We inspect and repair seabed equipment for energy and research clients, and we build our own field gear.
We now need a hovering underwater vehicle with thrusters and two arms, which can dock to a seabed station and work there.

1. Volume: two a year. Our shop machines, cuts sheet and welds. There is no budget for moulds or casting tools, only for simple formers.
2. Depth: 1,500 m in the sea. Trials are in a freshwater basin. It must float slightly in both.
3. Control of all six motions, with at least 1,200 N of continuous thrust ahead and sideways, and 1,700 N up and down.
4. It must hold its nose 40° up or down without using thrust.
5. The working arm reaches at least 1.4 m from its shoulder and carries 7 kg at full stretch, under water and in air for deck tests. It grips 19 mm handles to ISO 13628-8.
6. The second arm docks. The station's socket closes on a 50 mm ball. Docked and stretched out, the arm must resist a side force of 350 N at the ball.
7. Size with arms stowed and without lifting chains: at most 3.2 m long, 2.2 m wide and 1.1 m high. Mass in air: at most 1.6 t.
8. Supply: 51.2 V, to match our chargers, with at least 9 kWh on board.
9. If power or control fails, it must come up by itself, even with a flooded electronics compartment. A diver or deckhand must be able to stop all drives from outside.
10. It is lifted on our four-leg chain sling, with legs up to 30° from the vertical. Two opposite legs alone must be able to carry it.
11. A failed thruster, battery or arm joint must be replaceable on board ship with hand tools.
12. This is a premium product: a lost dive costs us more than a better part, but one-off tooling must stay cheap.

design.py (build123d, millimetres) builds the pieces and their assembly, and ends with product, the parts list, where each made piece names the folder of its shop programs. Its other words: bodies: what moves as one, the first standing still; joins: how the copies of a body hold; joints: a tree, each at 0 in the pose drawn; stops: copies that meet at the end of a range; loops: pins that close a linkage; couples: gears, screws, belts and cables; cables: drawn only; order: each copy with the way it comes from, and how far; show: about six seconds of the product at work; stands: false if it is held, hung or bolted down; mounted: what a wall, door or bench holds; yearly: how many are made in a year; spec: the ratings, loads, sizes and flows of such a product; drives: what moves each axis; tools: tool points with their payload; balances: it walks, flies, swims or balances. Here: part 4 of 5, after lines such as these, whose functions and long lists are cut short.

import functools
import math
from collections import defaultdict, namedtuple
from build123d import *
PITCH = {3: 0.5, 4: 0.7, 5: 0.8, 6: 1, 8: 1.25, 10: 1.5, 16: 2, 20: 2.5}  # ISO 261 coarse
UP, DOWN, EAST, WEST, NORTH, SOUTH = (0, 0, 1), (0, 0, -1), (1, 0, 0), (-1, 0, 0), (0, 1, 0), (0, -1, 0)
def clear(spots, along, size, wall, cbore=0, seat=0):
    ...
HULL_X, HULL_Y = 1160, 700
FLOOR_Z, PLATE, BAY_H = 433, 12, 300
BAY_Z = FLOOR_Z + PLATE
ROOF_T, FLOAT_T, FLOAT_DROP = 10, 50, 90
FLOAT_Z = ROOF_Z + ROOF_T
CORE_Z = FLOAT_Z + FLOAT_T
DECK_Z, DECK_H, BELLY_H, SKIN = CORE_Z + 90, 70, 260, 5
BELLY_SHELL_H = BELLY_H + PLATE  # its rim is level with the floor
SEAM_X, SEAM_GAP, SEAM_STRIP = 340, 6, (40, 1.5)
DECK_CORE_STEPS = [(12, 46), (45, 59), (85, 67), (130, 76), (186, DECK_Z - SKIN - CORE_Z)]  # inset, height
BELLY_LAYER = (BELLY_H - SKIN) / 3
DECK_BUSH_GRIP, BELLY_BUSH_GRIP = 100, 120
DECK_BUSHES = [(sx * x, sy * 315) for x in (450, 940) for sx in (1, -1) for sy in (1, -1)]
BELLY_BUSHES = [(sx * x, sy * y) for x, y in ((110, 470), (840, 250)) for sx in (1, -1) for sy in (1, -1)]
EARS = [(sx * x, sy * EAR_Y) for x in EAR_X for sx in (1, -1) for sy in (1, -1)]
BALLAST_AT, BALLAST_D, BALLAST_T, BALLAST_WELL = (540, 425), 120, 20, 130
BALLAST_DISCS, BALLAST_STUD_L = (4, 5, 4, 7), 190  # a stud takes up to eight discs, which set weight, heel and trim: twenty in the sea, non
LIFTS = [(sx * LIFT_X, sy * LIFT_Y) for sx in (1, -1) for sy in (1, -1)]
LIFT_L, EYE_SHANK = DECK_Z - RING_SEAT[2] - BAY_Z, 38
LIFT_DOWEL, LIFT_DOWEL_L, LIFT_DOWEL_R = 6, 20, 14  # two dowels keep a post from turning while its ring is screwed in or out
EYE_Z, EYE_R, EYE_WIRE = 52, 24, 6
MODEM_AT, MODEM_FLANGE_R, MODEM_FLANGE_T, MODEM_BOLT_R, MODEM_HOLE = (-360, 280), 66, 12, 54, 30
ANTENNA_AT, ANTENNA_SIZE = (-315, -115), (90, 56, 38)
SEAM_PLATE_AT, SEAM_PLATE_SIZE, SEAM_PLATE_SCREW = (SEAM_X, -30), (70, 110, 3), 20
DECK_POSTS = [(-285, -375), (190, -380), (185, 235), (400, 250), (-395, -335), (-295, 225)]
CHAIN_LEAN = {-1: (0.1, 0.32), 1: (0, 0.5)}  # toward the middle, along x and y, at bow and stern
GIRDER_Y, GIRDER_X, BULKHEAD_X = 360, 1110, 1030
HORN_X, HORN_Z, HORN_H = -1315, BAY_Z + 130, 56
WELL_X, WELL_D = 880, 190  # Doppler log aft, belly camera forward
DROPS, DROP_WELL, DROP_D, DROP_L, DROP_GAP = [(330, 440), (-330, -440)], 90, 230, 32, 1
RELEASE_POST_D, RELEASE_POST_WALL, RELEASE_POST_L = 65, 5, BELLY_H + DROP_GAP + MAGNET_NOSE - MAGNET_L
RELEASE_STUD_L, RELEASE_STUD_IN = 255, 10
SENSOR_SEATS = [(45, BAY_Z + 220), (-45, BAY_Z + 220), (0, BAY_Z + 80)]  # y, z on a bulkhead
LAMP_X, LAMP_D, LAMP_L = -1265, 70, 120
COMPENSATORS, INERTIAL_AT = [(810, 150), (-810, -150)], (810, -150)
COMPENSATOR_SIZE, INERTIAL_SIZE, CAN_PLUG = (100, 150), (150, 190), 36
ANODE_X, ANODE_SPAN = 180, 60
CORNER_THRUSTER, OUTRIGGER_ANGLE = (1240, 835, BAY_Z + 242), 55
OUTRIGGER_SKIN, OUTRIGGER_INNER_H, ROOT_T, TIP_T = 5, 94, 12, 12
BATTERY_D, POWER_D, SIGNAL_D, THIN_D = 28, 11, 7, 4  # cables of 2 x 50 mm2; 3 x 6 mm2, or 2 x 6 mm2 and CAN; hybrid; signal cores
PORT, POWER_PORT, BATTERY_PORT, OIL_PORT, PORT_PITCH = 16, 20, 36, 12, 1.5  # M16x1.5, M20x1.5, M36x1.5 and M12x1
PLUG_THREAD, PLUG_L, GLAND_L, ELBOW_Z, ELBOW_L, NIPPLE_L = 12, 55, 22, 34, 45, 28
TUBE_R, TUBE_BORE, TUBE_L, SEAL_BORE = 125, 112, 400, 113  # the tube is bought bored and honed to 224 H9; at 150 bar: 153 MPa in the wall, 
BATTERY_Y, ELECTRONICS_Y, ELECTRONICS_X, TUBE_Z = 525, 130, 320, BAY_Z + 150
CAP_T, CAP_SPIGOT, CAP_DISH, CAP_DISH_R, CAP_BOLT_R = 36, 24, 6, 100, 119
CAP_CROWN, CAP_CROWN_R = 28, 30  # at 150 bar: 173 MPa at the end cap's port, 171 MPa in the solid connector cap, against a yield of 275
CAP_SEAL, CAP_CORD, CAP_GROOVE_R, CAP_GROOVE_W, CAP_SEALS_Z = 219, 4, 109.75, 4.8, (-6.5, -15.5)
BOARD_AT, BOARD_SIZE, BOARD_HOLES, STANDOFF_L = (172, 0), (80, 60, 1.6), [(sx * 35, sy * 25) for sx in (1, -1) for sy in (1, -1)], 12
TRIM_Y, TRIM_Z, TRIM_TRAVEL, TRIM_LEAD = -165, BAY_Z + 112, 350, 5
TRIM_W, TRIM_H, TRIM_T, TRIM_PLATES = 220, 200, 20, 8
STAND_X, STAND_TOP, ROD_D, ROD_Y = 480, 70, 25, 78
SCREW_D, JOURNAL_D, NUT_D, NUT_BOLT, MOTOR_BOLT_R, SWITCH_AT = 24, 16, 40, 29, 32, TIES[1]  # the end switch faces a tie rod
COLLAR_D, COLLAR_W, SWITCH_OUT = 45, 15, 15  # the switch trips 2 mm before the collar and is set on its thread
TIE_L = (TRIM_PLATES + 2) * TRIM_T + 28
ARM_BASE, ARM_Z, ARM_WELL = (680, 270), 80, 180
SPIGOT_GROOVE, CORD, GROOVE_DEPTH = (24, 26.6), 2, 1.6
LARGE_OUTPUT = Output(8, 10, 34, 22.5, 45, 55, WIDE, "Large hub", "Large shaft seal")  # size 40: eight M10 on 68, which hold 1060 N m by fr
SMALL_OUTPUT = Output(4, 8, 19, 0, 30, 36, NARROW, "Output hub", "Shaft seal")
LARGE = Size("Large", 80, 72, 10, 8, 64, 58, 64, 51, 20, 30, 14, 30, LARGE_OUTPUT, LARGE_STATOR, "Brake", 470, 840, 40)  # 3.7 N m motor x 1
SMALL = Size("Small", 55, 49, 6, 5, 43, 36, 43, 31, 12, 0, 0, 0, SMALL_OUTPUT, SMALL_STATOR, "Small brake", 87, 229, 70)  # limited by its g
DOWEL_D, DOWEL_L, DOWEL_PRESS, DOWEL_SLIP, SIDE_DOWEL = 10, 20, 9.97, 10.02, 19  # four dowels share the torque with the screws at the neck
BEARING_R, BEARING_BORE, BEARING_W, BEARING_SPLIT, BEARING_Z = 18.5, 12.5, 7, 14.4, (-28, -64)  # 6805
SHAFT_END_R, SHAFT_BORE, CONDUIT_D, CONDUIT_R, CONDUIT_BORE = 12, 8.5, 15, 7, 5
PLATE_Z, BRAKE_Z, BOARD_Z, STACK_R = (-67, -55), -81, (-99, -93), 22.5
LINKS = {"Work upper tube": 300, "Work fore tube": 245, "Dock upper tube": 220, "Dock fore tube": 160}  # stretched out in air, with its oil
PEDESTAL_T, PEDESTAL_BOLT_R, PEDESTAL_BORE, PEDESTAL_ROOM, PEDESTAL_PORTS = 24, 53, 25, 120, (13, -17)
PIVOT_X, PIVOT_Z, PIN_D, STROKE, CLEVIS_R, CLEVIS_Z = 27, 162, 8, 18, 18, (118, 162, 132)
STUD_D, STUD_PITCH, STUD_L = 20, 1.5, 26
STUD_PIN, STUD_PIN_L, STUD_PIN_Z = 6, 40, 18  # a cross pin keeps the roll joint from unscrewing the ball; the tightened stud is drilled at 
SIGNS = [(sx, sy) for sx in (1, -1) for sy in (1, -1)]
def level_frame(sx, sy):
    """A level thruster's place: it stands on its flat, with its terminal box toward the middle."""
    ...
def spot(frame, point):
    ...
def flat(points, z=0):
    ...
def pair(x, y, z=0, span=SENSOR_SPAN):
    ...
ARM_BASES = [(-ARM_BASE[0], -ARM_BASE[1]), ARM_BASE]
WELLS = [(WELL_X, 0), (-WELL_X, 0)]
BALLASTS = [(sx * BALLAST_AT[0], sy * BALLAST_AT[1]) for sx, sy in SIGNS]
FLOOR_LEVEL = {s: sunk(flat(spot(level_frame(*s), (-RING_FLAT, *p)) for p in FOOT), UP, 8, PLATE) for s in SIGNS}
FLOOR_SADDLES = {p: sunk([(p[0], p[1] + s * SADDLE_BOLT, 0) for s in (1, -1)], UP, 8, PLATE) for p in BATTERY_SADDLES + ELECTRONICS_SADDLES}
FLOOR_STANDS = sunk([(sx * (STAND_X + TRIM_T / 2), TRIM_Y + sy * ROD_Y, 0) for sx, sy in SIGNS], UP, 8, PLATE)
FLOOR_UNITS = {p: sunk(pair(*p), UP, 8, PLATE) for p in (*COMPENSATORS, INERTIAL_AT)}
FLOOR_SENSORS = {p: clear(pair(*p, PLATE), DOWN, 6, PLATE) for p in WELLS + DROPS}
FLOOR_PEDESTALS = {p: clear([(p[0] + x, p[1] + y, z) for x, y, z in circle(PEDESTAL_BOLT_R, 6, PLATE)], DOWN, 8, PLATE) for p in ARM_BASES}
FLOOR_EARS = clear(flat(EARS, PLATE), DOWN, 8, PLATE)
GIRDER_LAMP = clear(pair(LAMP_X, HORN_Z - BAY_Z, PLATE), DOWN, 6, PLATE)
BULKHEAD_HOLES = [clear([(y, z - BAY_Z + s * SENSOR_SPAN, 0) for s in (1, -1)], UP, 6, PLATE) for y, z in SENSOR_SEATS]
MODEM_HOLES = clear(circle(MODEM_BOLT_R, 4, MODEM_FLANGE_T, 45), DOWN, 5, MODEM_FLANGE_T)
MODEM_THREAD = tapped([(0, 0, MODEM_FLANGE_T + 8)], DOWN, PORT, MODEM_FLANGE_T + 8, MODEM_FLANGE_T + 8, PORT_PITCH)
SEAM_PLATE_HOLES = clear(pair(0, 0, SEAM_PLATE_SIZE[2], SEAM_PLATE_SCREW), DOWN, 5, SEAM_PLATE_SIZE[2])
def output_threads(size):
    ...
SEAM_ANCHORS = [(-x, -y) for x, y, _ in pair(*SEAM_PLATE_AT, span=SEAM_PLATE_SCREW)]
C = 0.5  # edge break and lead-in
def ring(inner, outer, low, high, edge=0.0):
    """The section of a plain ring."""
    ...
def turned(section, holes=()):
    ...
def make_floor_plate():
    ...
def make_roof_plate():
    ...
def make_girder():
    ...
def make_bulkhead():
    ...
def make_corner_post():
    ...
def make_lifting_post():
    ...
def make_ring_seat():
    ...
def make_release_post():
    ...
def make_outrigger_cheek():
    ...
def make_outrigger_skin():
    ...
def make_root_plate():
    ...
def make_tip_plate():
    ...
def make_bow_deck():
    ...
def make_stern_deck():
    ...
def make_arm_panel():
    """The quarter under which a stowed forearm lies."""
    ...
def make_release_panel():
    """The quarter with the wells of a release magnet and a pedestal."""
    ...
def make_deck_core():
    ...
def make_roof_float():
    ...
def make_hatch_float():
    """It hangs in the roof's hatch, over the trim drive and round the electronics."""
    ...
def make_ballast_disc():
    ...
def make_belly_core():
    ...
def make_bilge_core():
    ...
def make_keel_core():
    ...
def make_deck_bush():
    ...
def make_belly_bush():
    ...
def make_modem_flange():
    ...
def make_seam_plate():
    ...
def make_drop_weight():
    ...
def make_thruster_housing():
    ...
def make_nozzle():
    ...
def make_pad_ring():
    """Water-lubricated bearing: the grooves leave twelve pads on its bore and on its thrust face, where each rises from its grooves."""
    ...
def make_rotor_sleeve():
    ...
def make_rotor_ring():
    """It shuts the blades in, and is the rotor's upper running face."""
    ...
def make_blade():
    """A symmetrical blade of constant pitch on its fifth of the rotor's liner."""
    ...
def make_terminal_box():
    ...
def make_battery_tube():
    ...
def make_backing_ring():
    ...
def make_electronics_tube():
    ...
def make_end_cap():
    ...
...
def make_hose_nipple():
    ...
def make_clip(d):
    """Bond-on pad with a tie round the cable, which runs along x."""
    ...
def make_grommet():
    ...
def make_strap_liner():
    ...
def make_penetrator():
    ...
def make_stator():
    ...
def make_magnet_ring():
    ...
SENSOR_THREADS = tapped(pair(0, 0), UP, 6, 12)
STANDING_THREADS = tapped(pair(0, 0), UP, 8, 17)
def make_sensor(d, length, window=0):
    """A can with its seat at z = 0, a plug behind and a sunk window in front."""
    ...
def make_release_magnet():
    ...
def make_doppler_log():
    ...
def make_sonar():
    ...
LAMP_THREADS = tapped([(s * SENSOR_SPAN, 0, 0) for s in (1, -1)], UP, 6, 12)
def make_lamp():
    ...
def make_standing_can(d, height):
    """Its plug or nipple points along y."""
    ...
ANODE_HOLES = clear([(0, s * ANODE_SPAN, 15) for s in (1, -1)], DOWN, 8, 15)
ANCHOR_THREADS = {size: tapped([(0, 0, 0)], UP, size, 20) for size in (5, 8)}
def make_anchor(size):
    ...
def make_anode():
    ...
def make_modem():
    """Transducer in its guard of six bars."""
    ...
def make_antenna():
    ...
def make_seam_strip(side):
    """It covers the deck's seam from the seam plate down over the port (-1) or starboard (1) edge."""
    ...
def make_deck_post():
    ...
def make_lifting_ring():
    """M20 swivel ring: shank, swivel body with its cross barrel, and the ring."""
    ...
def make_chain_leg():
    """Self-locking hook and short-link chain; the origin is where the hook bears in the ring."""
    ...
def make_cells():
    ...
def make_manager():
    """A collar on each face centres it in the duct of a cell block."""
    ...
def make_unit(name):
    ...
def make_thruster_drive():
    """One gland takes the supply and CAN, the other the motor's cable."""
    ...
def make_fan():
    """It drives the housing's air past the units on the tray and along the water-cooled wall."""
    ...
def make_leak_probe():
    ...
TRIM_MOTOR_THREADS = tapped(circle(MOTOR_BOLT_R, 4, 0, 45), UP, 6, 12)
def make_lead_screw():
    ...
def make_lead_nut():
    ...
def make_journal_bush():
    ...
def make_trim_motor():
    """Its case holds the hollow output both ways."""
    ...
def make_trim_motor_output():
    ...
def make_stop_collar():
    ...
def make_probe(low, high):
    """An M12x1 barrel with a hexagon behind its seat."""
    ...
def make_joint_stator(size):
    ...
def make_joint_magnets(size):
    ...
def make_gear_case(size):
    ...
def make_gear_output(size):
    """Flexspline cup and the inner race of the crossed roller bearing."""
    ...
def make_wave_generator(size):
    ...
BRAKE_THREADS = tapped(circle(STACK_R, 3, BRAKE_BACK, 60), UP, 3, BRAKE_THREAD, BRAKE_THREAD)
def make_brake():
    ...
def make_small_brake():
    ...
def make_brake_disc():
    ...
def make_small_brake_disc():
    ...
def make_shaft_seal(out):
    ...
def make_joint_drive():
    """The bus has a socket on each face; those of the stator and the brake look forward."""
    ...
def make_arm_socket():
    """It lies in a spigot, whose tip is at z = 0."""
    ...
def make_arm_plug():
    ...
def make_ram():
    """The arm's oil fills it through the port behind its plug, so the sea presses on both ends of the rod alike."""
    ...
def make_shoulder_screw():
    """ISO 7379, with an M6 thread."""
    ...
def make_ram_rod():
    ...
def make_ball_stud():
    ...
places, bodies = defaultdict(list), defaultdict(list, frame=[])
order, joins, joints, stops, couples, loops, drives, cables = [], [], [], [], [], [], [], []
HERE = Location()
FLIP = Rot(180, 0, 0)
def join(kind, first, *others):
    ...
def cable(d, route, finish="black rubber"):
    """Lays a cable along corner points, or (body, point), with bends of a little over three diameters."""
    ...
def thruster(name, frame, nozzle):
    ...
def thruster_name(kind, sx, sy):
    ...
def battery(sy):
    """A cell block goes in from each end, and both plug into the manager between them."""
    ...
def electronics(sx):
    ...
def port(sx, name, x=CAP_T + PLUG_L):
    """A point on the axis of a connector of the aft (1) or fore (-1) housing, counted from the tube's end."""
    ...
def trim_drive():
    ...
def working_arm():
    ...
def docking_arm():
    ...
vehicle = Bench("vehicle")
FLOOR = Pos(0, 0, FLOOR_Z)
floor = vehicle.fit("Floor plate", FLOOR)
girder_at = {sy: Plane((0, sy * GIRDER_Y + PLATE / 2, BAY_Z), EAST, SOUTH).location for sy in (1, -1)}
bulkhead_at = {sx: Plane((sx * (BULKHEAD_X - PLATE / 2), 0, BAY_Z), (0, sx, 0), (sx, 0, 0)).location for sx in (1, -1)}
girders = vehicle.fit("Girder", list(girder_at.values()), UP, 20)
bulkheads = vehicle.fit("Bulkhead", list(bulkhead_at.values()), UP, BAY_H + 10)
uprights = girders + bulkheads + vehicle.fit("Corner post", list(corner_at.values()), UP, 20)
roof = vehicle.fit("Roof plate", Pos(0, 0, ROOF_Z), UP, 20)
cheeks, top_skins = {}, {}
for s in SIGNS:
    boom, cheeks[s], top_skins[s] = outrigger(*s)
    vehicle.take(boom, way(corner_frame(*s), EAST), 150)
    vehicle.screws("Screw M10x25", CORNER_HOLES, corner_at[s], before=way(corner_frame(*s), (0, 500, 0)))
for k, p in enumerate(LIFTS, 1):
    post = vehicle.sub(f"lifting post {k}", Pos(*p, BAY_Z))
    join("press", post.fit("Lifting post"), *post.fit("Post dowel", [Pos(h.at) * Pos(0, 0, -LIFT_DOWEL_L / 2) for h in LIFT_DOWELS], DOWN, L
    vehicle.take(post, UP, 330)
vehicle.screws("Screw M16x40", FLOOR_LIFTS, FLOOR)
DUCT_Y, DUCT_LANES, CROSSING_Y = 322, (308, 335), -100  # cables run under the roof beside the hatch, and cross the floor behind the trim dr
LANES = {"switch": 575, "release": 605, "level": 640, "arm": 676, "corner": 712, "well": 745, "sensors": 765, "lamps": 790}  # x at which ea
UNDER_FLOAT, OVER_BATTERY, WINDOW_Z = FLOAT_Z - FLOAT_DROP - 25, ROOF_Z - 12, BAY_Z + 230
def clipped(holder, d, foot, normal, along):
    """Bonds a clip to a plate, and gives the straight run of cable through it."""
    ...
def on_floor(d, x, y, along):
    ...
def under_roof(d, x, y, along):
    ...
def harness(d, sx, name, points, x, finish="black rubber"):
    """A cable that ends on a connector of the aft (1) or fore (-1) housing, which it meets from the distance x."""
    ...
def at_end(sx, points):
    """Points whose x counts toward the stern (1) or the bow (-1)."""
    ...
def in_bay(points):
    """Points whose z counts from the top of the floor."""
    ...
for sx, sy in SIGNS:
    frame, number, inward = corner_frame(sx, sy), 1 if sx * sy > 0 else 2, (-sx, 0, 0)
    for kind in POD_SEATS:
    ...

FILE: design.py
for sx in (1, -1):
    inward, elbow, x = (-sx, 0, 0), port(sx, "battery", CAP_T + ELBOW_Z), sx * (TUBE_L + CAP_T + CAP_CROWN + ELBOW_Z)
    cable(BATTERY_D, [(x, sx * (BATTERY_Y - ELBOW_L), TUBE_Z), (x, sx * 420, TUBE_Z), (elbow[0], sx * 275, elbow[2]), (elbow[0], elbow[1] + sx * ELBOW_L, elbow[2])])
    plug, nipple = (ARM_BASE[0] - x for x in PEDESTAL_PORTS)
    route = at_end(sx, [(plug, sx * ARM_BASE[1], z) for z in (FLOOR_Z + PLUG_L, BAY_Z + 100)])
    route += [(720, 200, BAY_Z + 110)] if sx > 0 else [(-LANES["arm"], -205, BAY_Z + 100)] + on_floor(POWER_D, -LANES["arm"], CROSSING_Y, NORTH)
    harness(POWER_D, sx, "arm", route, 720 if sx > 0 else LANES["arm"])
    (x, y), z = COMPENSATORS[0], BAY_Z + COMPENSATOR_SIZE[1] - CAN_PLUG
    hose = [(x, y + (COMPENSATOR_SIZE[0] + CAN_PLUG) / 2, z), (x, ARM_BASE[1], z), (nipple, ARM_BASE[1], z), (nipple, ARM_BASE[1], FLOOR_Z + NIPPLE_L)]
    cable(8, [(sx * x, sx * y, z) for x, y, z in hose], "blue rubber")
    route = at_end(sx, [(WELL_X, 0, z) for z in (FLOOR_Z + 30, BAY_Z + 70)]) + on_floor(SIGNAL_D, sx * 780, 20, inward)
    harness(SIGNAL_D, sx, "belly", route[:-1] + [(sx * LANES["well"], *route[-1][1:])], LANES["well"])
    (x, y), z = DROPS[0], BAY_Z + 70
    route = [(x, y, FLOOR_Z - RELEASE_POST_L + 30), (x, y, BAY_Z + 37), (x, 385, z), (x, 335, z)]
    route = [(sx * x, sx * y, z) for x, y, z in route] + clipped(girders[sx < 0], THIN_D, (sx * 473, sx * (GIRDER_Y - PLATE / 2), z), (0, -sx, 0), (sx, 0, 0))
    route += [(sx * 620, *route[-1][1:])]
    route += [(630, 320, TUBE_Z)] if sx > 0 else on_floor(THIN_D, -LANES["release"], CROSSING_Y, NORTH) + [(-630, 20, TUBE_Z)]
    harness(THIN_D, sx, "belly", route, 630)
    fork = port(sx, "belly")  # here the second coil's cores leave the magnet's lead for the link cable, without entering the housing
    harness(THIN_D, sx, ("upper 1", "upper 2")[::sx][0], [fork, (sx * 640, *fork[1:])], 640)
    trunk = on_floor(SIGNAL_D, sx * 860, 55, inward)
    for y, z in SENSOR_SEATS:
        route = at_end(sx, [(x, sx * y, z) for x in (BULKHEAD_X + PLATE / 2 - 30, 965)] + [(965, *trunk[0][1:]), (LANES["sensors"], *trunk[0][1:])])
        harness(SIGNAL_D, sx, "bulkhead", route, LANES["sensors"])
for sy in (1, -1):
    y = sy * (GIRDER_Y - PLATE / 2 - LAMP_D / 2 - 2)
    route = [(LAMP_X + LAMP_L / 2 + 20, y, HORN_Z), (-1150, y, HORN_Z), (-1090, sy * 180, BAY_Z + 45), (-1000, sy * 150, BAY_Z + 45)] + on_floor(SIGNAL_D, -890, sy * 90, EAST)
    harness(SIGNAL_D, -1, "upper 1", route + [(-LANES["lamps"], *route[-1][1:])], LANES["lamps"])
for sx in (1, -1):
    x, y, z = LANES["switch"], TRIM_Y + sx * SWITCH_AT[0], TRIM_Z + SWITCH_AT[1]
    route = at_end(sx, [(STAND_X + TRIM_T + 30, y, z), (555, y, z)])
    if sx < 0:
        run = [p for along in (-300, 0, 300) for p in on_floor(THIN_D, along, -30, EAST)]
        route += [(-555, *run[0][1:]), (x, *run[0][1:])]
    harness(THIN_D, 1, "upper 2", route + [(x, -40, UNDER_FLOAT), (690, -20, UNDER_FLOAT)], 690)
harness(SIGNAL_D, 1, "upper 2", [(STAND_X + TRIM_T + 170, TRIM_Y, TRIM_Z), (700, TRIM_Y, TRIM_Z), (700, -60, BAY_Z + 160)], 690)
run = [p for x in (520, 170, -170, -520) for p in under_roof(SIGNAL_D, x, DUCT_LANES[1], WEST)]
harness(SIGNAL_D, -1, "upper 2", [port(1, "upper 1"), (650, *port(1, "upper 1")[1:]), (650, *run[0][1:]), (-650, *run[0][1:])], 650)  # link: Ethernet, CAN, the stop loop and the magnets' second coils
(x, y), z = INERTIAL_AT, BAY_Z + INERTIAL_SIZE[1] - CAN_PLUG
harness(SIGNAL_D, 1, "deck", [(x, y + (INERTIAL_SIZE[0] + CAN_PLUG) / 2, z), (x, -25, z)], 785)
harness(SIGNAL_D, -1, "deck", [(*MODEM_AT, DECK_Z), (*MODEM_AT, OVER_BATTERY), (-680, MODEM_AT[1], OVER_BATTERY)], 680)

# One deck lead serves the antenna
ON_DECK, DECK_EDGE, OUTBOARD = DECK_Z + THIN_D / 2 + 0.5, DECK_Z - 24, HULL_Y + 12
x, y = ANTENNA_AT
route = [(x + 25, y - 40, DECK_Z + 13), (x + 25, y - 70, DECK_Z + 13), (-190, -250, DECK_Z + 45), (-215, -350, DECK_Z + 12), (-268, -395, ON_DECK + 3), (-290, -540, ON_DECK + 2), (-335, -OUTBOARD, DECK_EDGE),
         (-340, -OUTBOARD, OVER_BATTERY), (-340, -400, OVER_BATTERY), (-340, -382, WINDOW_Z), (-340, -DUCT_Y, WINDOW_Z)] + under_roof(THIN_D, -540, -DUCT_Y, WEST)
harness(THIN_D, -1, "deck", route + [(-690, -DUCT_Y, UNDER_FLOAT), (-690, -20, UNDER_FLOAT)], 690)
cable(3, [(x - 20, y + ANTENNA_SIZE[1] / 2, DECK_Z + 10), (x - 20, y + 55, DECK_Z + 8), (-322, 40, ON_DECK), (-315, 150, ON_DECK), (-305, 195, DECK_Z + 6), (-304, 222, DECK_Z + 14),
          (-316, 242, DECK_Z + 26), (-330, 255, DECK_Z + 26)])  # the antenna's time signal for the modem
OVER_THE_BOW = [(-1000, 0, ON_DECK), (-HULL_X - 10, 0, DECK_EDGE), (-HULL_X - 10, 0, OVER_BATTERY), (-1100, 130, BAY_Z + 260), (-960, 130, BAY_Z + 260)]
harness(THIN_D, -1, "deck", [(-290, -368, DECK_Z + 8), (-380, -225, DECK_Z + 10), (-640, -148, ON_DECK), (-900, -75, ON_DECK), *OVER_THE_BOW], 915)
harness(5, -1, "deck", [(181, 231, DECK_Z + 8), (60, 168, DECK_Z + 6), (-110, 127, DECK_Z + 6), (-345, 150, DECK_Z + 8), (-675, 85, DECK_Z + 8), (-900, 45, DECK_Z + 5), *((x, y + 15, z + 1) for x, y, z in OVER_THE_BOW)], 915, "#9a4a32 plastic")
route = [(186, 241, DECK_Z + 8), (195, 370, ON_DECK), (125, 540, ON_DECK + 2), (90, OUTBOARD, DECK_EDGE), (90, OUTBOARD, OVER_BATTERY), (90, 400, OVER_BATTERY), (90, 382, WINDOW_Z), (90, DUCT_LANES[0], WINDOW_Z)]
route += under_roof(THIN_D, 350, DUCT_LANES[0], EAST)
harness(THIN_D, 1, "deck", route + [(670, *route[-1][1:])], 670)
# Each housing has a service lead (charging current and Ethernet); both loop out beside the aft port thruster, where one is parked in a clip and one in its locking sleeve.
SLEEVE = in_bay([(900, -751, 330), (886, -759, 302)])
route = clipped(top_skins[1, -1], POWER_D, (1080, -632, CORNER_THRUSTER[2] + OUTRIGGER_INNER_H / 2 + OUTRIGGER_SKIN), UP, (-0.6, -0.8, 0))
route += in_bay([(1040, -680, 400), (930, -735, 390), (875, -765, 280), (800, -730, 220), (640, -690, 285), (520, -600, 280), (530, -400, 230)])
harness(POWER_D, 1, "service", route + [(545, -300, UNDER_FLOAT), (640, -100, UNDER_FLOAT), (690, -20, BAY_Z + 120)], 690)
cable(2 * POWER_D, SLEEVE, "red rubber")
route = [SLEEVE[1], *in_bay([(800, -770, 242), (710, -905, 245), (530, -900, 242), (600, -690, 220), (515, -590, 230), (512, -400, 210), (512, -DUCT_LANES[0], 210)])]
route += [p for x in (380, 0, -380) for p in under_roof(POWER_D, x, -DUCT_LANES[0], WEST)]
harness(POWER_D, -1, "service", route + [(-668, *route[-1][1:]), (-668, route[-1][1], UNDER_FLOAT), (-668, -60, UNDER_FLOAT)], 690)

# ---------------------------------------------------------------- equipment, belly, arms and deck
for sy, at in girder_at.items():
    face = at if sy < 0 else at * Pos(0, 0, PLATE) * FLIP * Pos(0, -2 * (HORN_Z - BAY_Z), 0)  # z points outboard
    vehicle.fit("Lamp", face * Pos(LAMP_X, HORN_Z - BAY_Z, 0) * FLIP, (0, -sy, 0), 30)
    vehicle.screws("Screw M6x20", GIRDER_LAMP, face)
    anode_at = Plane((ANODE_X, sy * (GIRDER_Y - PLATE / 2), BAY_Z + BAY_H / 2), (sy, 0, 0), (0, -sy, 0)).location
    vehicle.fit("Anode", anode_at, (0, -sy, 0), 100)
    vehicle.screws("Screw M8x25", ANODE_HOLES, anode_at, travel=100)
for sx, names in ((-1, ("Camera", "Camera", "Imaging sonar")), (1, ("Stop switch", "Depth sensor", "Fibre junction"))):
    for name, (y, z), holes in zip(names, SENSOR_SEATS, BULKHEAD_HOLES):
        vehicle.fit(name, bulkhead_at[sx] * Pos(y, z - BAY_Z, PLATE) * Rot(0, 0, 90), (sx, 0, 0), 100)
        vehicle.screws("Screw M6x20", holes, bulkhead_at[sx], travel=170)
for name, p in zip(("Doppler log", "Belly camera"), WELLS):
    vehicle.fit(name, Pos(*p, FLOOR_Z) * FLIP, DOWN, 40)
    vehicle.screws("Screw M6x20", FLOOR_SENSORS[p], FLOOR)
magnets = []
for k, p in enumerate(DROPS, 1):
    holder = vehicle.sub(f"release {k}", Pos(*p, FLOOR_Z - RELEASE_POST_L))
    magnets.append(holder.fit("Release magnet", FLIP))
    holder.fit("Release stud", [Pos(at) for at in pair(0, 0, RELEASE_STUD_L - RELEASE_STUD_IN)], UP, 15)
    holder.fit("Release post", Pos(0, 0, RELEASE_POST_L) * FLIP, UP, RELEASE_STUD_L)
    vehicle.take(holder, DOWN, 40)
    vehicle.fit("Lock nut M6", [FLOOR * Pos(h.at) for h in FLOOR_SENSORS[p]], UP, 20)

vehicle.take(trim_drive(), UP, 330)
vehicle.screws("Sunk screw M8x25", FLOOR_STANDS, FLOOR)
for sx in (1, -1):
    vehicle.take(electronics(sx), UP, 330)
    vehicle.take(battery(sx), (0, sx, 0), 350)
vehicle.screws("Sunk screw M8x30", [h for holes in FLOOR_SADDLES.values() for h in holes], FLOOR)
for name, p, turn_by in zip(("Compensator", "Compensator", "Inertial unit"), FLOOR_UNITS, (0, 180, 0)):
    vehicle.fit(name, Pos(*p, BAY_Z) * Rot(0, 0, turn_by), UP, 330)
    vehicle.screws("Sunk screw M8x25", FLOOR_UNITS[p], FLOOR)
for sx, sy in SIGNS:
    vehicle.take(thruster(thruster_name("level", sx, sy), level_frame(sx, sy), "Level nozzle"), (0, sy, 0), 400)
    vehicle.screws("Sunk screw M8x25", FLOOR_LEVEL[sx, sy], FLOOR)

HALVES = (HERE, Rot(0, 0, 180))
UNDER = FLOOR * FLIP
for k, half in enumerate(HALVES):
    slab = vehicle.sub(f"belly core {k + 1}", half * UNDER)
    join("glue", slab.fit("Belly core"), *slab.fit("Foam anchor", [Pos(*p, 0) for p in EARS if p[1] > 0], DOWN, 40))
    vehicle.take(slab, DOWN, 250)
vehicle.screws("Screw M8x25", FLOOR_EARS, FLOOR)
for layer, piece in ((1, "Bilge core"), (2, "Keel core")):
    vehicle.fit(piece, [half * UNDER * Pos(0, 0, layer * BELLY_LAYER) for half in HALVES], DOWN, 180)
for piece in ("Arm panel", "Release panel"):
    vehicle.fit(piece, [half * UNDER * Pos(0, 0, -PLATE) for half in HALVES], DOWN, BELLY_SHELL_H + 10)
vehicle.fit("Belly bush", [Pos(*p, 0) * UNDER for p in BELLY_BUSHES], DOWN, BELLY_H + 10)
vehicle.screws("Screw M10x130", clear(flat(BELLY_BUSHES, FLOOR_Z - BELLY_BUSH_GRIP), UP, 10, BELLY_BUSH_GRIP), travel=BELLY_H + 20)
vehicle.fit("Ballast stud", [Pos(*p, BAY_Z) for p in BALLASTS], DOWN, BELLY_SHELL_H + 10)
for k in range(1, max(BALLAST_DISCS) + 1):
    vehicle.fit("Ballast disc", [Pos(*p, FLOOR_Z - k * BALLAST_T) for p, count in zip(BALLASTS, BALLAST_DISCS) if k <= count], DOWN, BELLY_SHELL_H)
vehicle.fit("Lock nut M10", [Pos(*p, FLOOR_Z - count * BALLAST_T) * FLIP for p, count in zip(BALLASTS, BALLAST_DISCS)], DOWN, BELLY_H)

tools = []
for p, (limb, tool) in zip(ARM_BASES, (working_arm(), docking_arm())):
    vehicle.take(limb, DOWN, 320)
    vehicle.screws("Screw M8x30", FLOOR_PEDESTALS[p], FLOOR, travel=75, before=(0, -math.copysign(50, p[1]), 0))
    tools.append(tool)
for magnet, p in zip(magnets, DROPS):
    join("magnet", magnet, vehicle.fit("Drop weight", Pos(*p, FLOOR_Z - BELLY_H - DROP_GAP), DOWN, FLOOR_Z - BELLY_H))

for name, at in (("aft float", Pos(0, 0, FLOAT_Z)), ("fore float", Pos(0, 0, CORE_Z) * Rot(0, 180, 0))):
    lid, aft = vehicle.sub(name), name.startswith("aft")
    join("glue", lid.fit("Roof float", at), lid.fit("Hatch float", at * Pos(0, 0, -FLOAT_DROP if aft else FLOAT_T), DOWN, 20))  # epoxy
    vehicle.take(lid, UP, 200)
vehicle.fit("Deck core", Pos(0, 0, CORE_Z), UP, 100)
slab = vehicle.sub("port deck core", HALVES[1] * Pos(0, 0, CORE_Z))
join("glue", slab.fit("Deck core"), *slab.fit("Seam anchor", [Pos(*p, DECK_CORE_STEPS[-1][1]) * FLIP for p in SEAM_ANCHORS], UP, 40))
vehicle.take(slab, UP, 100)
DECK = Pos(0, 0, DECK_Z - DECK_H)
lid = vehicle.sub("bow deck")
bow = lid.fit("Bow deck", DECK)
modem_at = Pos(*MODEM_AT, DECK_Z)
lid.fit("Modem flange", modem_at, UP, 20)
lid.screws("Screw M5x25", MODEM_HOLES, modem_at)
lid.fit("Lock nut M5", [modem_at * Pos(h.at[0], h.at[1], -SKIN) * FLIP for h in MODEM_HOLES], DOWN, 15)
lid.screws("Acoustic modem", MODEM_THREAD, modem_at, travel=25)
join("glue", bow, lid.fit("Antenna", Pos(*ANTENNA_AT, DECK_Z), UP, 20))  # polyurethane
vehicle.take(lid, UP, 100)
stern = vehicle.fit("Stern deck", DECK, UP, 100)
for p, post in zip(DECK_POSTS, vehicle.fit("Cable post", [Pos(*p, DECK_Z) for p in DECK_POSTS], UP, 20)):
    join("glue", bow if p[0] < SEAM_X else stern, post)
vehicle.fit("Deck bush", [Pos(*p, FLOAT_Z) for p in DECK_BUSHES], UP, DECK_Z - FLOAT_Z + 10)
vehicle.screws("Screw M10x110", clear(flat(DECK_BUSHES, FLOAT_Z + DECK_BUSH_GRIP), DOWN, 10, DECK_BUSH_GRIP), travel=150)
vehicle.fit("Seam plate", Pos(*SEAM_PLATE_AT, DECK_Z), UP, 20)
vehicle.screws("Screw M5x20", SEAM_PLATE_HOLES, Pos(*SEAM_PLATE_AT, DECK_Z))
for piece in ("Port seam strip", "Starboard seam strip"):
    join("glue", bow, vehicle.fit(piece, DECK, UP, 100))
chains = []
for x, y in LIFTS:
    seat = Pos(x, y, DECK_Z)
    vehicle.fit("Ring seat", Pos(x, y, BAY_Z + LIFT_L), UP, 20)
    eye = vehicle.fit("Lifting ring", seat, UP, EYE_SHANK + 5)
    lean_x, lean_y = CHAIN_LEAN[math.copysign(1, x)]
    rise = Vector(-math.copysign(lean_x, x), -math.copysign(lean_y, y), 1).normalized()
    bearing = Vector(spot(seat, (0, 0, EYE_Z))) + rise * (EYE_R - EYE_WIRE - 1.9)
    chains += vehicle.step([vehicle.copy("Chain leg", Plane(bearing, Vector(WEST) - rise * rise.dot(Vector(WEST)), rise).location * Rot(0, 0, 180))], UP, 50, in_place="opened")
    join("linked", eye, chains[-1])
order += vehicle.steps


def copies(name, shape):
    return [place * shape for place in places[name]]


if __name__ == "__main__":
    nozzle = make_nozzle()
    assembly = Compound(children=[
        *copies("Floor plate", make_floor_plate()),  # Floor plate
        *copies("Roof plate", make_roof_plate()),  # Roof plate
        *copies("Girder", make_girder()),  # Girder
        *copies("Bulkhead", make_bulkhead()),  # Bulkhead
        *copies("Corner post", make_corner_post()),  # Corner post
        *copies("Lifting post", make_lifting_post()),  # Lifting post
        *copies("Ring seat", make_ring_seat()),  # Ring seat
        *copies("Release post", make_release_post()),  # Release post
        *copies("Outrigger cheek", make_outrigger_cheek()),  # Outrigger cheek
        *copies("Outrigger skin", make_outrigger_skin()),  # Outrigger skin
        *copies("Root plate", make_root_plate()),  # Root plate
        *copies("Tip plate", make_tip_plate()),  # Tip plate
        *copies("Bow deck", make_bow_deck()),  # Bow deck
        *copies("Stern deck", make_stern_deck()),  # Stern deck
        *copies("Arm panel", make_arm_panel()),  # Arm panel
        *copies("Release panel", make_release_panel()),  # Release panel
        *copies("Deck core", make_deck_core()),  # Deck core
        *copies("Roof float", make_roof_float()),  # Roof float
        *copies("Hatch float", make_hatch_float()),  # Hatch float
        *copies("Belly core", make_belly_core()),  # Belly core
        *copies("Bilge core", make_bilge_core()),  # Bilge core
        *copies("Keel core", make_keel_core()),  # Keel core
        *copies("Deck bush", make_deck_bush()),  # Deck bush
        *copies("Belly bush", make_belly_bush()),  # Belly bush
        *copies("Modem flange", make_modem_flange()),  # Modem flange
        *copies("Seam plate", make_seam_plate()),  # Seam plate
        *copies("Drop weight", make_drop_weight()),  # Drop weight
        *copies("Ballast disc", make_ballast_disc()),  # Ballast disc
        *copies("Thruster housing", make_thruster_housing()),  # Thruster housing
        *copies("Corner nozzle", nozzle),  # Corner nozzle
        *copies("Level nozzle", nozzle),  # Level nozzle
        *copies("Pad ring", make_pad_ring()),  # Pad ring
        *copies("Rotor sleeve", make_rotor_sleeve()),  # Rotor sleeve
        *copies("Rotor ring", make_rotor_ring()),  # Rotor ring
        *copies("Blade", make_blade()),  # Blade
        *copies("Terminal box", make_terminal_box()),  # Terminal box
        *copies("Battery tube", make_battery_tube()),  # Battery tube
        *copies("Backing ring", make_backing_ring()),  # Backing ring
        *copies("Electronics tube", make_electronics_tube()),  # Electronics tube
        *copies("End cap", make_end_cap()),  # End cap
        *copies("Connector cap", make_connector_cap()),  # Connector cap
        *copies("Saddle", make_saddle()),  # Saddle
        *copies("Strap", make_strap()),  # Strap
        *copies("Tray", make_tray()),  # Tray
        *copies("Tray disc", make_tray_disc()),  # Tray disc
        *copies("Cell pad", make_cell_pad()),  # Cell pad
        *copies("Safety board", make_safety_board()),  # Safety board
        *copies("Trim stand", make_trim_stand()),  # Trim stand
        *copies("Trim plate", make_trim_plate()),  # Trim plate
        *copies("Trim slider", make_trim_slider()),  # Trim slider
        *copies("Guide rod", make_guide_rod()),  # Guide rod
        *copies("Large housing", make_large_housing()),  # Large housing
        *copies("Small housing", make_small_housing()),  # Small housing
        *copies("Large nose", make_large_nose()),  # Large nose
        *copies("Small nose", make_small_nose()),  # Small nose
        *copies("Large rotor shaft", make_large_rotor_shaft()),  # Large rotor shaft
        *copies("Small rotor shaft", make_small_rotor_shaft()),  # Small rotor shaft
        *copies("Bearing plate", make_bearing_plate()),  # Bearing plate
        *copies("End shield", make_end_shield()),  # End shield
        *copies("Output hub", make_output_hub()),  # Output hub
        *copies("Large hub", make_large_hub()),  # Large hub
        *copies("Large cable tube", make_large_cable_tube()),  # Large cable tube
        *copies("Small cable tube", make_small_cable_tube()),  # Small cable tube
        *copies("Joint cover", make_joint_cover()),  # Joint cover
        *copies("Neck", make_neck()),  # Neck
        *copies("Wide neck", make_wide_neck()),  # Wide neck
        *copies("Work upper tube", make_work_upper_tube()),  # Work upper tube
        *copies("Work fore tube", make_work_fore_tube()),  # Work fore tube
        *copies("Dock upper tube", make_dock_upper_tube()),  # Dock upper tube
        *copies("Dock fore tube", make_dock_fore_tube()),  # Dock fore tube
        *copies("Link spigot", make_link_spigot()),  # Link spigot
        *copies("Link socket", make_link_socket()),  # Link socket
        *copies("Pedestal", make_pedestal()),  # Pedestal
        *copies("Gripper body", make_gripper_body()),  # Gripper body
        *copies("Clevis", make_clevis()),  # Clevis
        *copies("Finger", make_finger()),  # Finger

        *copies("Docking head", make_docking_head()),  # Docking head
        *copies("Thruster stator", make_stator()),  # Thruster stator
        *copies("Thruster magnet ring", make_magnet_ring()),  # Thruster magnet ring
        *copies("Penetrator", make_penetrator()),  # Penetrator
        *copies("Connector", make_connector(PORT)),  # Connector
        *copies("Thruster connector", make_connector(POWER_PORT)),  # Thruster connector
        *copies("Arm connector", make_connector(POWER_PORT)),  # Arm connector
        *copies("Battery connector", make_battery_connector()),  # Battery connector
        *copies("Hose nipple", make_hose_nipple()),  # Hose nipple
        *copies("Grommet", make_grommet()),  # Grommet
        *copies("Strap liner", make_strap_liner()),  # Strap liner
        *copies("Cable clip 4", make_clip(THIN_D)),  # Cable clip 4
        *copies("Cable clip 7", make_clip(SIGNAL_D)),  # Cable clip 7
        *copies("Cable clip 11", make_clip(POWER_D)),  # Cable clip 11
        *copies("Vent plug", make_vent_plug()),  # Vent plug
        *copies("Cell block", make_cells()),  # Cell block
        *copies("Battery manager", make_manager()),  # Battery manager
        *copies("Thruster drive", make_thruster_drive()),  # Thruster drive
        *copies("Main contactor", make_unit("Main contactor")),  # Main contactor
        *copies("Reserve battery", make_unit("Reserve battery")),  # Reserve battery
        *copies("Converter", make_unit("Converter")),  # Converter
        *copies("Network switch", make_unit("Network switch")),  # Network switch
        *copies("Computer", make_unit("Computer")),  # Computer
        *copies("Fan", make_fan()),  # Fan
        *copies("Leak probe", make_leak_probe()),  # Leak probe
        *copies("Lead screw", make_lead_screw()),  # Lead screw
        *copies("Lead nut", make_lead_nut()),  # Lead nut
        *copies("Journal bush", make_journal_bush()),  # Journal bush
        *copies("Trim motor", make_trim_motor()),  # Trim motor
        *copies("Trim motor output", make_trim_motor_output()),  # Trim motor output
        *copies("End switch", make_probe(-TRIM_T - SWITCH_OUT, 30)),  # End switch
        *copies("Stop collar", make_stop_collar()),  # Stop collar
        *copies("Large stator", make_joint_stator(LARGE)),  # Large stator
        *copies("Large magnet ring", make_joint_magnets(LARGE)),  # Large magnet ring
        *copies("Small stator", make_joint_stator(SMALL)),  # Small stator
        *copies("Small magnet ring", make_joint_magnets(SMALL)),  # Small magnet ring
        *copies("Bearing inner ring", turned(ring(BEARING_BORE, BEARING_SPLIT, 0, BEARING_W, 0.3))),  # Bearing inner ring
        *copies("Bearing outer ring", turned(ring(BEARING_SPLIT + 0.1, BEARING_R, 0, BEARING_W, 0.3))),  # Bearing outer ring
        *copies("Brake", make_brake()),  # Brake
        *copies("Brake disc", make_brake_disc()),  # Brake disc
        *copies("Small brake", make_small_brake()),  # Small brake
        *copies("Small brake disc", make_small_brake_disc()),  # Small brake disc
        *copies("Motor encoder ring", turned(ring(SHAFT_END_R, 17, -90, -85, 0.3))),  # Motor encoder ring
        *copies("Output encoder ring", turned(ring(CONDUIT_R, 15, BOARD_Z[0] - 5, BOARD_Z[0] - 1, 0.3))),  # Output encoder ring
        *copies("Joint drive", make_joint_drive()),  # Joint drive
        *copies("Large gear case", make_gear_case(LARGE)),  # Large gear case
        *copies("Large flexspline", make_gear_output(LARGE)),  # Large flexspline
        *copies("Large wave generator", make_wave_generator(LARGE)),  # Large wave generator
        *copies("Small gear case", make_gear_case(SMALL)),  # Small gear case
        *copies("Small flexspline", make_gear_output(SMALL)),  # Small flexspline
        *copies("Small wave generator", make_wave_generator(SMALL)),  # Small wave generator
        *copies("Shaft seal", make_shaft_seal(SMALL_OUTPUT)),  # Shaft seal
        *copies("Large shaft seal", make_shaft_seal(LARGE_OUTPUT)),  # Large shaft seal
        *copies("Arm plug", make_arm_plug()),  # Arm plug
        *copies("Arm socket", make_arm_socket()),  # Arm socket
        *copies("Gripper actuator", make_ram()),  # Gripper actuator
        *copies("Gripper actuator rod", make_ram_rod()),  # Gripper actuator rod
        *copies("Docking ball", make_ball_stud()),  # Docking ball
        *copies("Data link antenna", make_probe(-10, 22)),  # Data link antenna
        *copies("Camera", make_sensor(70, 115, 54)),  # Camera
        *copies("Imaging sonar", make_sonar()),  # Imaging sonar
        *copies("Lamp", make_lamp()),  # Lamp
        *copies("Stop switch", make_sensor(64, 60)),  # Stop switch
        *copies("Depth sensor", make_sensor(64, 90, 20)),  # Depth sensor
        *copies("Fibre junction", make_sensor(80, 70, 30)),  # Fibre junction
        *copies("Doppler log", make_doppler_log()),  # Doppler log
        *copies("Belly camera", make_sensor(160, BELLY_H - SKIN, 130)),  # Belly camera
        *copies("Release magnet", make_release_magnet()),  # Release magnet
        *copies("Inertial unit", make_standing_can(*INERTIAL_SIZE)),  # Inertial unit
        *copies("Compensator", make_standing_can(*COMPENSATOR_SIZE)),  # Compensator
        *copies("Anode", make_anode()),  # Anode
        *copies("Foam anchor", make_anchor(8)),  # Foam anchor
        *copies("Seam anchor", make_anchor(5)),  # Seam anchor
        *copies("Acoustic modem", make_modem()),  # Acoustic modem
        *copies("Antenna", make_antenna()),  # Antenna
        *copies("Cable post", make_deck_post()),  # Cable post
        *copies("Port seam strip", make_seam_strip(-1)),  # Port seam strip
        *copies("Starboard seam strip", make_seam_strip(1)),  # Starboard seam strip
        *copies("Lifting ring", make_lifting_ring()),  # Lifting ring
        *copies("Chain leg", make_chain_leg()),  # Chain leg
        *copies("Cap O-ring", make_o_ring(CAP_SEAL, CAP_CORD)),  # Cap O-ring
        *copies("Spigot O-ring", make_o_ring(62, CORD)),  # Spigot O-ring
        *copies("Wide spigot O-ring", make_o_ring(104, CORD)),  # Wide spigot O-ring
        *copies("Cover O-ring", make_o_ring(71, CORD)),  # Cover O-ring
        *copies("Neck O-ring", make_o_ring(56, CORD)),  # Neck O-ring
        *copies("Actuator O-ring", make_o_ring(38, CORD)),  # Actuator O-ring
        *copies("Standoff", turned(ring(1.5, 2.1, 0, STANDOFF_L))),  # Standoff
        *copies("Tie rod", turned(ring(0, 5, -TIE_L, 0, C))),  # Tie rod
        *copies("Release stud", turned(ring(0, 3, -RELEASE_STUD_L, 0, C))),  # Release stud
        *copies("Ballast stud", turned(ring(0, 5, -BALLAST_STUD_L, 0, C))),  # Ballast stud
        *copies("Cross pin", turned(ring(0, PIN_D / 2, 0, 32, 0.8))),  # Cross pin
        *copies("Ball pin", turned(ring(0, STUD_PIN / 2, 0, STUD_PIN_L, 0.6))),  # Ball pin
        *copies("Dowel", turned(ring(0, DOWEL_D / 2, 0, DOWEL_L, 1))),  # Dowel
        *copies("Diamond pin", make_diamond_pin()),  # Diamond pin
        *copies("Post dowel", turned(ring(0, LIFT_DOWEL / 2, 0, LIFT_DOWEL_L, 0.6))),  # Post dowel
        *copies("Shoulder screw", make_shoulder_screw()),  # Shoulder screw
        *copies("Lock nut M5", make_lock_nut(5, 8, 4.7, 6.2)),  # Lock nut M5
        *copies("Lock nut M6", make_lock_nut(6, 10, 5.2, 7)),  # Lock nut M6
        *copies("Lock nut M10", make_lock_nut(10, 16, 8.4, 11.4)),  # Lock nut M10
        *copies("Screw M3x8", make_screw(3, 8)),  # Screw M3x8
        *copies("Screw M3x16", make_screw(3, 16)),  # Screw M3x16
        *copies("Screw M3x22", make_screw(3, 22)),  # Screw M3x22
        *copies("Screw M3x40", make_screw(3, 40)),  # Screw M3x40
        *copies("Screw M4x8", make_unit_screw()),  # Screw M4x8
        *copies("Screw M4x12", make_screw(4, 12)),  # Screw M4x12
        *copies("Screw M4x16", make_screw(4, 16)),  # Screw M4x16
        *copies("Screw M4x20", make_screw(4, 20)),  # Screw M4x20
        *copies("Screw M4x70", make_screw(4, 70)),  # Screw M4x70
        *copies("Screw M5x20", make_screw(5, 20)),  # Screw M5x20
        *copies("Screw M5x25", make_screw(5, 25)),  # Screw M5x25
        *copies("Screw M5x30", make_screw(5, 30)),  # Screw M5x30
        *copies("Screw M6x12", make_screw(6, 12)),  # Screw M6x12
        *copies("Screw M6x16", make_screw(6, 16)),  # Screw M6x16
        *copies("Screw M6x20", make_screw(6, 20)),  # Screw M6x20
        *copies("Screw M6x25", make_screw(6, 25)),  # Screw M6x25
        *copies("Screw M6x30", make_screw(6, 30)),  # Screw M6x30
        *copies("Screw M6x45", make_screw(6, 45)),  # Screw M6x45
        *copies("Screw M8x20", make_screw(8, 20)),  # Screw M8x20
        *copies("Screw M8x25", make_screw(8, 25)),  # Screw M8x25
        *copies("Screw M8x30", make_screw(8, 30)),  # Screw M8x30
        *copies("Screw M10x25", make_screw(10, 25)),  # Screw M10x25
        *copies("Screw M10x40", make_screw(10, 40)),  # Screw M10x40
        *copies("Screw M10x110", make_screw(10, 110)),  # Screw M10x110
        *copies("Screw M10x130", make_screw(10, 130)),  # Screw M10x130
        *copies("Screw M16x40", make_screw(16, 40)),  # Screw M16x40
        *copies("Sunk screw M8x20", make_screw(8, 20, True)),  # Sunk screw M8x20
        *copies("Sunk screw M8x25", make_screw(8, 25, True)),  # Sunk screw M8x25
        *copies("Sunk screw M8x30", make_screw(8, 30, True)),  # Sunk screw M8x30
    ])


# ================================================================ product
# With floats of syntactic foam (385 kg/m3) it weighs 1380 kg in air and floats with 8 kg to spare in the sea, or 5 kg in fresh water without its ballast discs.
FOAM = "foam"  # syntactic foam for 1500 m
LAMINATE = "ASA"
AL, ALLOY, STAINLESS, TITANIUM, ACETAL = "aluminium 5052-H32", "aluminium 6061-T6", "stainless steel 316", "titanium grade 2", "acetal (POM)"
FRAME_GREY, YELLOW, BLACK, ANODISED = "#33373c paint", "#f0c814 plastic", "#1d1f22 paint", "black anodised aluminium"
A4 = {"material": STAINLESS, "finish": "stainless steel"}
RIM_MOTOR = "frameless potted ring motor 48 V 3 kW"
LARGE_MOTOR, SMALL_MOTOR = "frameless servo motor 82 x 50 mm 48 V 3.7 Nm", "frameless servo motor 70 x 22 mm 48 V 1.5 Nm"
# The brakes slip at 640 and 160 N m at the joint: over its rated torque and under its gear's peak.
LARGE_BRAKE, SMALL_BRAKE = (f"spring-applied friction {kind} brake for running in oil 24 V {torque} Nm" for kind, torque in (("multi-disc", 4), ("disc", 1)))
LARGE_GEAR, SMALL_GEAR = (f"strain wave reducer size {n}, 160:1, hollow, with crossed roller bearing and O-rings" for n in (40, 25))
LEAD_SCREW = "lead screw Tr24x5 with flanged bronze nut"
TRIM_MOTOR = "oil-filled, self-compensating hollow-shaft gear motor 48 V 150 W 6 Nm with drive and encoder"
RAM = "oil-filled, pressure-balanced linear actuator 48 V 20 W 800 N, 300 bar, self-locking, with drive and rod seal"


def made(name, material, finish, folder=None):
    return {name: {"folder": folder or name.lower().replace(" ", "_"), "material": material, "finish": finish}}


def male(d, pitch, length):
    return [{"male": True, "d": d, "pitch": pitch, "from": [0, 0, 0], "to": [0, 0, -length]}]


def female(holes):
    return [{"male": False, "d": h.d, "pitch": h.pitch, "from": h.at, "to": tuple(Vector(h.at) + Vector(h.along) * h.thread)} for h in holes]


def screw(name):
    """A4-80, set with thread locker; those in aluminium and titanium also with jointing compound."""
    return {"bought": ("ISO10642 " if name.startswith("Sunk") else "ISO4762 ") + name.split()[-1], **A4}


def spin(turns):
    return {thruster_name(kind, *s): 360 * turns for kind in ("corner", "level") for s in SIGNS}


product = {
    "name": "Two-arm hovering underwater vehicle",
    "yearly": 2,
    "pieces": {
        **made("Floor plate", AL, FRAME_GREY),
        **made("Roof plate", AL, FRAME_GREY),
        **made("Girder", AL, FRAME_GREY),
        **made("Bulkhead", AL, FRAME_GREY),
        **made("Corner post", AL, FRAME_GREY),
        **made("Lifting post", "titanium grade 5", "titanium"),
        **made("Ring seat", STAINLESS, "stainless steel"),
        **made("Release post", ALLOY, ANODISED),
        **made("Outrigger cheek", AL, "#d5d8d2 paint"),
        **made("Outrigger skin", AL, "#8f9097 paint"),
        **made("Root plate", AL, "#8f9097 paint"),
        **made("Tip plate", AL, "#8f9097 paint"),
        **made("Bow deck", LAMINATE, YELLOW),
        **made("Stern deck", LAMINATE, YELLOW),
        **made("Arm panel", LAMINATE, YELLOW),
        **made("Release panel", LAMINATE, YELLOW),
        **made("Deck core", FOAM, YELLOW),
        **made("Roof float", FOAM, "#33373c plastic"),
        **made("Hatch float", FOAM, "#33373c plastic"),
        **made("Belly core", FOAM, YELLOW),
        **made("Bilge core", FOAM, YELLOW),
        **made("Keel core", FOAM, YELLOW),
        **made("Deck bush", ACETAL, "#d9b210 plastic"),
        **made("Belly bush", ACETAL, "#d9b210 plastic"),
        **made("Modem flange", ALLOY, ANODISED),
        **made("Seam plate", "ASA", "#d9b210 plastic"),
        **made("Drop weight", "mild steel S235", "zinc steel"),
        **made("Ballast disc", STAINLESS, "stainless steel"),
        **made("Thruster housing", ALLOY, "#2b3638 anodised aluminium"),
        **made("Corner nozzle", ACETAL, "#e2e4d8 plastic", "nozzle"),
        **made("Level nozzle", ACETAL, "black plastic", "nozzle"),
        **made("Pad ring", ACETAL, "#d0d5c4 plastic"),
        **made("Rotor sleeve", STAINLESS, "stainless steel"),
        **made("Rotor ring", STAINLESS, "stainless steel"),
        **made("Blade", "PA12", "#ccd3c0 plastic"),
        **made("Terminal box", "PA12", "#2b3638 plastic"),
        **made("Battery tube", TITANIUM, "#3f4a50 paint"),
        **made("Backing ring", TITANIUM, "titanium"),
        **made("Electronics tube", TITANIUM, "#3f4a50 paint"),
        **made("End cap", TITANIUM, BLACK),
        **made("Connector cap", TITANIUM, BLACK),
        **made("Saddle", ACETAL, "black plastic"),
        **made("Strap", STAINLESS, "black paint"),
        **made("Tray", AL, "aluminium"),
        **made("Tray disc", "ABS", "white plastic"),
        **made("Cell pad", "rubber EPDM", "black rubber"),
        **made("Safety board", "FR4", "green plastic"),
        **made("Trim stand", ALLOY, ANODISED),
        **made("Trim plate", STAINLESS, "stainless steel"),
        **made("Trim slider", ACETAL, "black plastic"),
        **made("Guide rod", STAINLESS, "stainless steel"),
        **made("Large housing", ALLOY, ANODISED),
        **made("Small housing", ALLOY, ANODISED),
        **made("Large nose", ALLOY, ANODISED),
        **made("Small nose", ALLOY, ANODISED),
        **made("Large rotor shaft", "alloy steel 42CrMo4", "steel"),
        **made("Small rotor shaft", "alloy steel 42CrMo4", "steel"),
        **made("Bearing plate", ALLOY, "aluminium"),
        **made("End shield", ALLOY, "aluminium"),
        **made("Output hub", ALLOY, ANODISED),
        **made("Large hub", ALLOY, ANODISED),
        **made("Large cable tube", STAINLESS, "stainless steel"),
        **made("Small cable tube", STAINLESS, "stainless steel"),
        **made("Joint cover", ALLOY, ANODISED),
        **made("Neck", ALLOY, ANODISED),
        **made("Wide neck", ALLOY, ANODISED),
        **{key: value for name in (*LINKS, "Link spigot", "Link socket") for key, value in made(name, ALLOY, ANODISED).items()},
        **made("Pedestal", ALLOY, ANODISED),
        **made("Gripper body", ALLOY, ANODISED),
        **made("Clevis", STAINLESS, "stainless steel"),
        **made("Finger", STAINLESS, "stainless steel"),
        **made("Docking head", ALLOY, ANODISED),
        "Thruster stator": {"bought": RIM_MOTOR, "finish": "black plastic", "grams": 4200},
        "Thruster magnet ring": {"bought": RIM_MOTOR, "finish": "steel", "grams": 1450},
        "Penetrator": {"bought": "pot-in cable penetrator 16 mm, 80 A", "finish": "stainless steel", "grams": 50},
        "Connector": {"bought": "subsea bulkhead connector M16x1.5 with O-ring and keyed plug, 20 A, 300 bar", "finish": "black rubber", "grams": 110, "threads": male(PORT, PORT_PITCH, PLUG_THREAD)},
        **{f"{use} connector": {"bought": f"subsea bulkhead connector M20x1.5 with O-ring and plug, key {key}, 2 x 80 A and two signal pins, 300 bar", "finish": "black rubber", "grams": 170,
                                "threads": male(POWER_PORT, PORT_PITCH, PLUG_THREAD)} for use, key in (("Thruster", "A"), ("Arm", "B"))},
        "Battery connector": {"bought": "subsea bulkhead connector M36x1.5 with O-ring and keyed elbow plug, 2 x 450 A and pilot cores, 300 bar", "finish": "black rubber", "grams": 580, "threads": male(BATTERY_PORT, PORT_PITCH, PLUG_THREAD)},
        "Vent plug": {"bought": "vacuum and relief plug M36x1.5 with O-ring", "finish": "stainless steel", "grams": 210, "threads": male(BATTERY_PORT, PORT_PITCH, PLUG_THREAD)},
        "Hose nipple": {"bought": "hose nipple M12x1 with O-ring and ferrule, A4", "finish": "stainless steel", "grams": 40, "threads": male(OIL_PORT, 1, PLUG_THREAD)},
        "Grommet": {"bought": "push-in grommet for a 28 mm hole in 4 mm sheet", "finish": "black rubber", "grams": 3, "material": "rubber EPDM"},
        "Strap liner": {"bought": "self-adhesive rubber strip 25 x 4", "finish": "black rubber", "grams": 46, "material": "rubber EPDM"},
        **{f"Cable clip {d}": {"bought": f"bond-on mount with cable tie for {d} mm", "finish": "black plastic", "grams": 3} for d in (THIN_D, SIGNAL_D, POWER_D)},
        "Cell block": {"bought": "stacking LiFePO4 battery module 25.6 V 100 Ah with plug-in poles and thermistors", "finish": "blue plastic", "grams": 24000},
        "Battery manager": {"bought": "battery protection unit 51.2 V 500 A with fuse, precharge, contactor, two leak inputs and CAN", "finish": "green plastic", "grams": 2400},
        "Thruster drive": {"bought": "potted sensorless motor drive 60 V 80 A with CAN, in a sea-cooled case with two cable glands, 300 bar", "finish": "black anodised aluminium", "grams": 620},
        "Main contactor": {"bought": "distribution unit: contactor 500 A with 24 V coil, timed precharge relay and 10 ohm resistor, bus bars, four 80 A fuses, one of 60 A and three small ones", "finish": "black plastic", "grams": 1450},
        "Reserve battery": {"bought": "primary lithium battery 21 V 1.5 Ah with fuse and protection", "finish": "blue plastic", "grams": 160},
        "Converter": {"bought": "DC converter 48 V to 24 V 240 W", "finish": "aluminium", "grams": 260},
        "Network switch": {"bought": "Ethernet switch with fibre port 24 V 4 W", "finish": "blue plastic", "grams": 150},
        "Computer": {"bought": "embedded computer 24 V 25 W with CAN", "finish": "grey plastic", "grams": 620},
        "Fan": {"bought": "fan 60 x 60 x 10, 24 V 1.5 W", "finish": "black plastic", "grams": 25},
        "Leak probe": {"bought": "stick-on leak probe 5 V", "finish": "green plastic", "grams": 2},
        "Lead screw": {"bought": LEAD_SCREW, "finish": "stainless steel", "grams": 3300},
        "Lead nut": {"bought": LEAD_SCREW, "finish": "bronze", "grams": 560},
        "Journal bush": {"bought": "flanged polymer bush 16 x 22 x 22", "finish": "white plastic", "grams": 8, "material": ACETAL},
        "Trim motor": {"bought": TRIM_MOTOR, "finish": "black paint", "grams": 3600, "threads": female(TRIM_MOTOR_THREADS)},
        "Trim motor output": {"bought": TRIM_MOTOR, "finish": "stainless steel", "grams": 100},
        "End switch": {"bought": "inductive switch M12x1 with lock nut, 4 mm range, 24 V, 500 bar", "finish": "stainless steel", "grams": 55, "threads": male(12, 1, TRIM_T + SWITCH_OUT)},
        "Stop collar": {"bought": "slit clamp collar 25 x 45 x 15, A4", "finish": "stainless steel", "grams": 125},
        "Large stator": {"bought": LARGE_MOTOR, "finish": "copper", "grams": 800},
        "Large magnet ring": {"bought": LARGE_MOTOR, "finish": "steel", "grams": 600},
        "Small stator": {"bought": SMALL_MOTOR, "finish": "copper", "grams": 330},
        "Small magnet ring": {"bought": SMALL_MOTOR, "finish": "steel", "grams": 95},
        "Bearing inner ring": {"bought": "BEARING 6805"},
        "Bearing outer ring": {"bought": "BEARING 6805"},
        "Brake": {"bought": LARGE_BRAKE, "finish": "blackened steel", "grams": 530, "threads": female(BRAKE_THREADS)},
        "Brake disc": {"bought": LARGE_BRAKE, "finish": "steel", "grams": 40},
        "Small brake": {"bought": SMALL_BRAKE, "finish": "blackened steel", "grams": 140},
        "Small brake disc": {"bought": SMALL_BRAKE, "finish": "steel", "grams": 18},
        "Motor encoder ring": {"bought": "magnetic encoder ring 24 x 34", "finish": "blackened steel", "grams": 14},
        "Output encoder ring": {"bought": "absolute magnetic encoder ring 14 x 30", "finish": "blackened steel", "grams": 14},
        "Joint drive": {"bought": "round servo drive board 48 V 20 A for oil at 300 bar, with CAN, an 80 A bus through it, brake output and two encoder heads", "finish": "green plastic", "grams": 60},
        "Arm plug": {"bought": "keyed hybrid plug 20 x 12, 2 x 60 A (100 A peak) and two signal pins", "finish": "black plastic", "grams": 9},
        "Arm socket": {"bought": "keyed hybrid socket 20 x 12, 2 x 60 A (100 A peak) and two signal pins", "finish": "black plastic", "grams": 9},
        "Large gear case": {"bought": LARGE_GEAR, "finish": "stainless steel", "grams": 2700},
        "Large flexspline": {"bought": LARGE_GEAR, "finish": "steel", "grams": 1300, "threads": female(output_threads(LARGE))},
        "Large wave generator": {"bought": LARGE_GEAR, "finish": "steel", "grams": 1000},
        "Small gear case": {"bought": SMALL_GEAR, "finish": "stainless steel", "grams": 1050},
        "Small flexspline": {"bought": SMALL_GEAR, "finish": "steel", "grams": 270, "threads": female(output_threads(SMALL))},
        "Small wave generator": {"bought": SMALL_GEAR, "finish": "steel", "grams": 200},
        "Shaft seal": {"bought": "rotary lip seal 60 x 72 x 7", "finish": "black rubber", "grams": 15, "material": "rubber NBR"},
        "Large shaft seal": {"bought": "rotary lip seal 90 x 110 x 7", "finish": "black rubber", "grams": 35, "material": "rubber NBR"},
        "Gripper actuator": {"bought": RAM, "finish": "black paint", "grams": 480},
        "Gripper actuator rod": {"bought": RAM, "finish": "stainless steel", "grams": 50, "threads": [{"male": True, "d": 8, "pitch": PITCH[8], "from": [0, 0, CLEVIS_Z[0]], "to": [0, 0, CLEVIS_Z[2] - 2]}]},
        "Docking ball": {"bought": "ball stud 50 mm, M20x1.5, A4", "finish": "stainless steel", "grams": 715, "threads": male(STUD_D, STUD_PITCH, STUD_L)},
        "Data link antenna": {"bought": "potted short-range data link M12x1 with O-ring, 48 V 1 W, CAN", "finish": "black plastic", "grams": 18, "threads": male(12, 1, 10)},
        "Camera": {"bought": "subsea camera 24 V 5 W", "finish": "black paint", "grams": 900, "threads": female(SENSOR_THREADS)},
        "Imaging sonar": {"bought": "imaging sonar 24 V 20 W", "finish": "grey plastic", "grams": 2200, "threads": female(SENSOR_THREADS)},
        "Lamp": {"bought": "subsea LED lamp 24 V 30 W", "finish": "#8f9097 paint", "grams": 750, "threads": female(LAMP_THREADS)},
        "Stop switch": {"bought": "magnetic stop switch 24 V 2 A", "finish": "red plastic", "grams": 320, "threads": female(SENSOR_THREADS)},
        "Depth sensor": {"bought": "pressure sensor 200 bar 24 V", "finish": "stainless steel", "grams": 900, "threads": female(SENSOR_THREADS)},
        "Fibre junction": {"bought": "optical tether receptacle", "finish": "stainless steel", "grams": 1300, "threads": female(SENSOR_THREADS)},
        "Doppler log": {"bought": "Doppler velocity log 600 kHz 24 V 8 W", "finish": "dark grey paint", "grams": 8500, "threads": female(SENSOR_THREADS)},
        "Belly camera": {"bought": "subsea camera with ring lamp 24 V 40 W", "finish": "black paint", "grams": 7500, "threads": female(SENSOR_THREADS)},
        "Release magnet": {"bought": "potted permanent release magnet with two separate coils, each 24 V 15 W, 1200 N", "finish": "black plastic", "grams": 1400, "threads": female(SENSOR_THREADS)},
        "Inertial unit": {"bought": "fibre gyro navigation unit in its titanium housing 24 V 12 W", "finish": "titanium", "grams": 9000, "threads": female(STANDING_THREADS)},
        "Compensator": {"bought": "oil compensator 0.5 l, 0.5 bar", "finish": "black plastic", "grams": 1700, "threads": female(STANDING_THREADS)},
        "Anode": {"bought": "bolt-on zinc anode 0.75 kg", "finish": "zinc", "grams": 740},
        "Foam anchor": {"bought": "bond-in threaded insert M8, A4", "finish": "stainless steel", "grams": 50, "threads": female(ANCHOR_THREADS[8])},
        "Seam anchor": {"bought": "bond-in threaded insert M5, A4", "finish": "stainless steel", "grams": 55, "threads": female(ANCHOR_THREADS[5])},
        "Acoustic modem": {"bought": "acoustic modem transducer with guard, M16x1.5", "finish": "black rubber", "grams": 520, "threads": male(PORT, PORT_PITCH, 20)},
        "Antenna": {"bought": "potted GNSS and WLAN antenna", "finish": "#ecd9c6 plastic", "grams": 230},
        "Cable post": {"bought": "bond-on stud 8 x 35, A4", "finish": "#b9a45a paint", "grams": 28},
        **{f"{side} seam strip": {"bought": "self-adhesive rubber strip 40 x 1.5", "finish": "#e6bd12 plastic", "grams": 48, "material": "rubber EPDM"} for side in ("Port", "Starboard")},
        "Lifting ring": {"bought": "swivel lifting ring M20, 2 t", "finish": "stainless steel", "grams": 600, "threads": male(20, PITCH[20], EYE_SHANK)},
        "Chain leg": {"bought": "sling chain 8 mm with self-locking hook", "finish": "stainless steel", "grams": 1450},
        "Cap O-ring": {"bought": f"ORING {CAP_SEAL}x{CAP_CORD}"},
        "Spigot O-ring": {"bought": "ORING 62x2"},
        "Wide spigot O-ring": {"bought": "ORING 104x2"},
        "Cover O-ring": {"bought": "ORING 71x2"},
